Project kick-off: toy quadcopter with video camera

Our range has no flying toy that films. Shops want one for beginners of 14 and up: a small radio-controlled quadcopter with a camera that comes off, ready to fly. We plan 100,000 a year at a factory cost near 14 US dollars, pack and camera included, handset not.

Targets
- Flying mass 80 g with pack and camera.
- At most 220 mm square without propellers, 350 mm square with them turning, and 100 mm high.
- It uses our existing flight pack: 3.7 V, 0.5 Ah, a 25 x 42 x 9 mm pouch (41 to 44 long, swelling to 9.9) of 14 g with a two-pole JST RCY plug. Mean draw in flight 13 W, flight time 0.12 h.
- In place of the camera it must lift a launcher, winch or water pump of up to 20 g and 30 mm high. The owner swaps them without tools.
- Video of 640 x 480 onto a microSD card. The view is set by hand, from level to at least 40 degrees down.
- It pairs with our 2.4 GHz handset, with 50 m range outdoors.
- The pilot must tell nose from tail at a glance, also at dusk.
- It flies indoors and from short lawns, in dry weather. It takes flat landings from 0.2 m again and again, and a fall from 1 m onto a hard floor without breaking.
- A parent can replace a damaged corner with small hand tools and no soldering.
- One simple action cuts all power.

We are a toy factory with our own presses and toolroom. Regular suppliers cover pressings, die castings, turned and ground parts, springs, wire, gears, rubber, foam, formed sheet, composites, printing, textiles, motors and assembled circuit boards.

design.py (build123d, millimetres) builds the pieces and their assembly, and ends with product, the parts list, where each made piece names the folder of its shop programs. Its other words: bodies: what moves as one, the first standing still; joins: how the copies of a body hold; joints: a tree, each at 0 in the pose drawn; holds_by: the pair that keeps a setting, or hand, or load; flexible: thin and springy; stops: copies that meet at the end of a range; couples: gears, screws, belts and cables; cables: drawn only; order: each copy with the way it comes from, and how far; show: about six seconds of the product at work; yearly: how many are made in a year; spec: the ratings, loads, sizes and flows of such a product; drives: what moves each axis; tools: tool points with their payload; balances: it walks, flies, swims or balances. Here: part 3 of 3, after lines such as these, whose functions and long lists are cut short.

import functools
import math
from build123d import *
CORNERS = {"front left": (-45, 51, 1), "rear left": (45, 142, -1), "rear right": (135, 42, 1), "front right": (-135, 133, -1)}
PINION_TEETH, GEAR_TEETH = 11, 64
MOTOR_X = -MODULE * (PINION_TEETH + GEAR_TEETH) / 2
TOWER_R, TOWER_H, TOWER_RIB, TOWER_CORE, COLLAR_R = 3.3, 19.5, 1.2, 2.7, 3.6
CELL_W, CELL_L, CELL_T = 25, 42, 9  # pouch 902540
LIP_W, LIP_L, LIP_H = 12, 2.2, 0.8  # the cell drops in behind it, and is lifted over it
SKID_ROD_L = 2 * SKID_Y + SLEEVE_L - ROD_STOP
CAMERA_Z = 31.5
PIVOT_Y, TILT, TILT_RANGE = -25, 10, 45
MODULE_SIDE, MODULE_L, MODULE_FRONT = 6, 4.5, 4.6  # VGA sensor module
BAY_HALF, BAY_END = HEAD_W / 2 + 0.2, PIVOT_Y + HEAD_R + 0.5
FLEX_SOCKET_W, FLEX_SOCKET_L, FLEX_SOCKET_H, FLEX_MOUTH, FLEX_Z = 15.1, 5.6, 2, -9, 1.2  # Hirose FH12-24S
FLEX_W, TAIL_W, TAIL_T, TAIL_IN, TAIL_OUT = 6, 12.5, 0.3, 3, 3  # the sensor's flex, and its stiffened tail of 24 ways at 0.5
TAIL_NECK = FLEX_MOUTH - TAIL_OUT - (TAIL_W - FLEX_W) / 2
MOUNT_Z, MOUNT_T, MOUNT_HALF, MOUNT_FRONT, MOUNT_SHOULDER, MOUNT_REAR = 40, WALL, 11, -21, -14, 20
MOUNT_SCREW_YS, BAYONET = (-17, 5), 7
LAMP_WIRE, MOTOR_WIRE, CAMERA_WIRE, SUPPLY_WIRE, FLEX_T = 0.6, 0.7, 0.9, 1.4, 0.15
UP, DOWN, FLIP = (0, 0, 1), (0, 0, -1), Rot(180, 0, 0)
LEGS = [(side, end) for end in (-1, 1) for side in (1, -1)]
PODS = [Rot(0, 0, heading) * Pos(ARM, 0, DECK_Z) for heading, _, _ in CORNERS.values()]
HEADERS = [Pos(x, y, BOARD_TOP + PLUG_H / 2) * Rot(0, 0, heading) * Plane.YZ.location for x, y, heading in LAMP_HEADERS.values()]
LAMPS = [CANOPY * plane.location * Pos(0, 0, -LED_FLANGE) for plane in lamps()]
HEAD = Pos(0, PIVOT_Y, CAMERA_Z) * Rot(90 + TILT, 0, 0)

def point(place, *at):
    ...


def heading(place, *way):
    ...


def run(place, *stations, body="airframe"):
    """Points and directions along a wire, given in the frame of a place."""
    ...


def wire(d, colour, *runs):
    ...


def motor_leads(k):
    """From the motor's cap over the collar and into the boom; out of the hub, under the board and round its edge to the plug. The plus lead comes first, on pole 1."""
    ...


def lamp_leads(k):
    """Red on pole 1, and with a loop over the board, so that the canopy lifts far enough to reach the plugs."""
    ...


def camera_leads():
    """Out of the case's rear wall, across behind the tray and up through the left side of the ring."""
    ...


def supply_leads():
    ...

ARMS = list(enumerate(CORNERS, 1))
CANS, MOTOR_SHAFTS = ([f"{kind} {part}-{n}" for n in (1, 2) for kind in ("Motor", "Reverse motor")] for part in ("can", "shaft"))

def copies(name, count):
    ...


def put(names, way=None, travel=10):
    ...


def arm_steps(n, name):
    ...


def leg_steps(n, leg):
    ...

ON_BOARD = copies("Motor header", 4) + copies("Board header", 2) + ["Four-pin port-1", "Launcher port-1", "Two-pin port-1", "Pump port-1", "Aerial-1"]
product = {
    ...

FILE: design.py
    "joints": [
        *[{"name": f"{name} rotor", "type": "hinge", "on": "airframe", "moves": f"{name} rotor", "at": point(PODS[n - 1], 0, 0, TOWER_H / 2), "axis": [0, 0, CORNERS[name][2]]} for n, name in ARMS],
        *[{"name": f"{name} motor", "type": "hinge", "on": "airframe", "moves": f"{name} motor", "at": point(PODS[n - 1], MOTOR_X, 0, 0), "axis": [0, 0, CORNERS[name][2]]} for n, name in ARMS],
        {"name": "camera tilt", "type": "hinge", "on": "airframe", "moves": "lens", "at": [0, PIVOT_Y, CAMERA_Z], "axis": [1, 0, 0], "range": [-TILT, TILT_RANGE - TILT], "holds_by": ["Friction ring-1", "Camera top-1"]},
    ],
    "stops": [{"joint": "camera tilt", "at": -TILT, "between": ["Lens head-1", "Camera bottom-1"]}, {"joint": "camera tilt", "at": TILT_RANGE - TILT, "between": ["Lens head-1", "Camera top-1"]}],
    "couples": [{"follows": f"{name} motor", "drive": f"{name} rotor", "ratio": -GEAR_TEETH / PINION_TEETH, "between": [f"Pinion-{n}", f"Spur gear-{n}"]} for n, name in ARMS],
    # A motor gives 0.75 mN m at 1.2 A and 1.9 stalled; through 64 : 11 a rotor hovers at 3800 rpm and 2.7 mN m, and lifts 34 g at 4600 rpm on a full cell.
    "drives": [{"joint": f"{name} rotor", "by": [CANS[n - 1], MOTOR_SHAFTS[n - 1]], "rated": 0.004, "peak": 0.009, "speed": 27600, "brake": False} for n, name in ARMS],
    "tools": [{"on": "Camera mount-1", "at": [0, 0, MOUNT_Z], "payload_kg": 0.02}],
    "balances": True,
    # The controllers' programs, which steady the flight, record, and cut the motors when the radio is lost, are not part of this design.
    # Motors 1 to 4, 0.84 A each in hover, 1.2 A at full throttle, 2.8 A stalled: VBAT, low-side MOSFETs Q1 to Q4 (5.7 A) with flyback diodes, headers J1 to J4 (3 A, plus on pole 1), the motor's own leads through its boom.
    # Each MOSFET stands on a shunt of 50 milliohm that U1 reads: it ramps the start, and cuts all four motors when one takes over 1.8 A for 0.2 s.
    # 5 V, 0.25 A: step-up converter U4. It feeds the lamps, and the camera by port J7 (5 V, ground, video, still).
    # 3 V, 40 mA: regulator U5 on VBAT, for controller U1, inertial sensor U2 and receiver U3 with its wire aerial. There are no encoders or brakes.
    # Lamps, 4 x 10 mA: 5 V through resistors and Q5, headers J5 (white, front) and J6 (red, rear).
    # Accessories, one at a time, on VBAT: launcher at J8 (Molex PicoBlade, 1 A); winch at J9 (JST ZH, 1 A) through bridge U6; pump at J10 (JST PH, 2 A) through Q6 with a flyback diode.
    # Camera, 2.8 V, 0.15 A: its own regulator, and a controller with a JPEG encoder; the sensor module hangs on a flex.
    # An arm is wired on the bench: the motor's leads go straight through the boom and are then latched into their plug, which passes the frame's socket.
    # Hot melt beds the leads behind each lamp and over the supply pads as their relief, and is not drawn
    "cables": [
        *[lead for k in range(4) for lead in motor_leads(k)],
        *[lead for k in range(4) for lead in lamp_leads(k)],
        *camera_leads(),
        *supply_leads(),
        wire(FLEX_T, "#b8742a", run(HEAD, ((0, 0, MODULE_FRONT - MODULE_L), DOWN), body="lens"), run(Pos(0, 0, CAMERA_Z + FLEX_Z), *(((0, y, z), (0, 1, 0)) for y, z in ((BAY_END, 0), (TAIL_NECK - 2.2, 0.7), (TAIL_NECK, 0))))),
    ],
    # The pinions go to the motors' maker, who presses them on with the shaft's rear end on an anvil, before the cap is closed.
    # Struts, toes, heels and skid rods are glued together in a jig that holds the skids parallel.
    # The sensor's flex is locked in its socket while both lie open, before the case's top goes on.
    # The motors' plugs come with the arms, and the lamps' plugs with the canopy
    "order": [
        put("Battery tray-1"),
        put("Nose pad-1", (0, 1, 0), 5),
        put("Camera mount-1", DOWN),
        put(copies("Mount screw", 2), DOWN),
        {"group": "frame", "steps": [put("Centre frame-1"), put("Battery pad-1", DOWN)]},
        put("@frame", UP),
        put(copies("Tray screw", 4), UP, 14),
        *[step for n, name in ARMS for step in arm_steps(n, name)],
        *[step for n, leg in enumerate(LEGS, 1) for step in leg_steps(n, leg)],
        put(copies("Skid rod", 2), (0, 1, 0), SKID_ROD_L + 2),
        {"group": "flight board", "steps": [put("Main board-1"), put(ON_BOARD, UP)]},
        put("@flight board", UP, 25),
        put(copies("Board screw", 4), UP),
        put(copies("Motor plug", 4), UP, 5),
        *[put(name, heading(place, *UP), 5) for name, place in zip(copies("Board plug", 2), HEADERS)],
        {"group": "lens", "steps": [put("Lens head-1"), put(["Camera module-1", "Flex tail-1"], heading(HEAD, *DOWN), 12), put("Friction ring-1", (-1, 0, 0), 4)]},
        {"group": "recorder", "steps": [put("Camera board-1"), put(["Card socket-1", "Flex socket-1"], UP), put("@lens", (0, -1, 0), 2 * TAIL_IN)]},
        {"group": "camera", "steps": [put("Camera bottom-1"), put("@recorder", UP, 12), put("Camera top-1", UP), put(copies("Camera screw", 3), DOWN), put("Memory card-1", (1, 0, 0), 17)]},
        {"put": ["@camera"], "path": [[0, BAYONET, 0], [0, 0, -12]]},
        put("Camera plug-1", UP, 5),
        {"group": "canopy", "steps": [put("Canopy-1"), *[put(name, heading(place, *DOWN), 6) for name, place in zip(copies("White LED", 2) + copies("Red LED", 2), LAMPS)]]},
        {"group": "supply lead", "steps": [put("Supply socket-1"), put("Socket shroud-1", DOWN)]},
        put("@supply lead", DOWN),
        put("@canopy", UP, 35),
        {"put": ["Battery-1"], "path": [[0, 0, LIP_H], [0, CELL_L + 8, 0]]},
        put("Battery plug-1", DOWN),
    ],
    "show": [
        {"move": {f"{name} rotor": 360 for name in CORNERS}, "seconds": 1.5},
        {"light": True, "move": {"camera tilt": TILT_RANGE - TILT, **{f"{name} rotor": 900 for name in CORNERS}}, "seconds": 1},
        {"move": {f"{name} rotor": 2880 for name in CORNERS}, "seconds": 3, "steady": True},
        {"move": {"camera tilt": -TILT, **{f"{name} rotor": 3240 for name in CORNERS}}, "seconds": 1},
    ],
    "spec": {"grams": 80, "volts": 3.7, "watts": 13, "run_hours": 0.12},
}
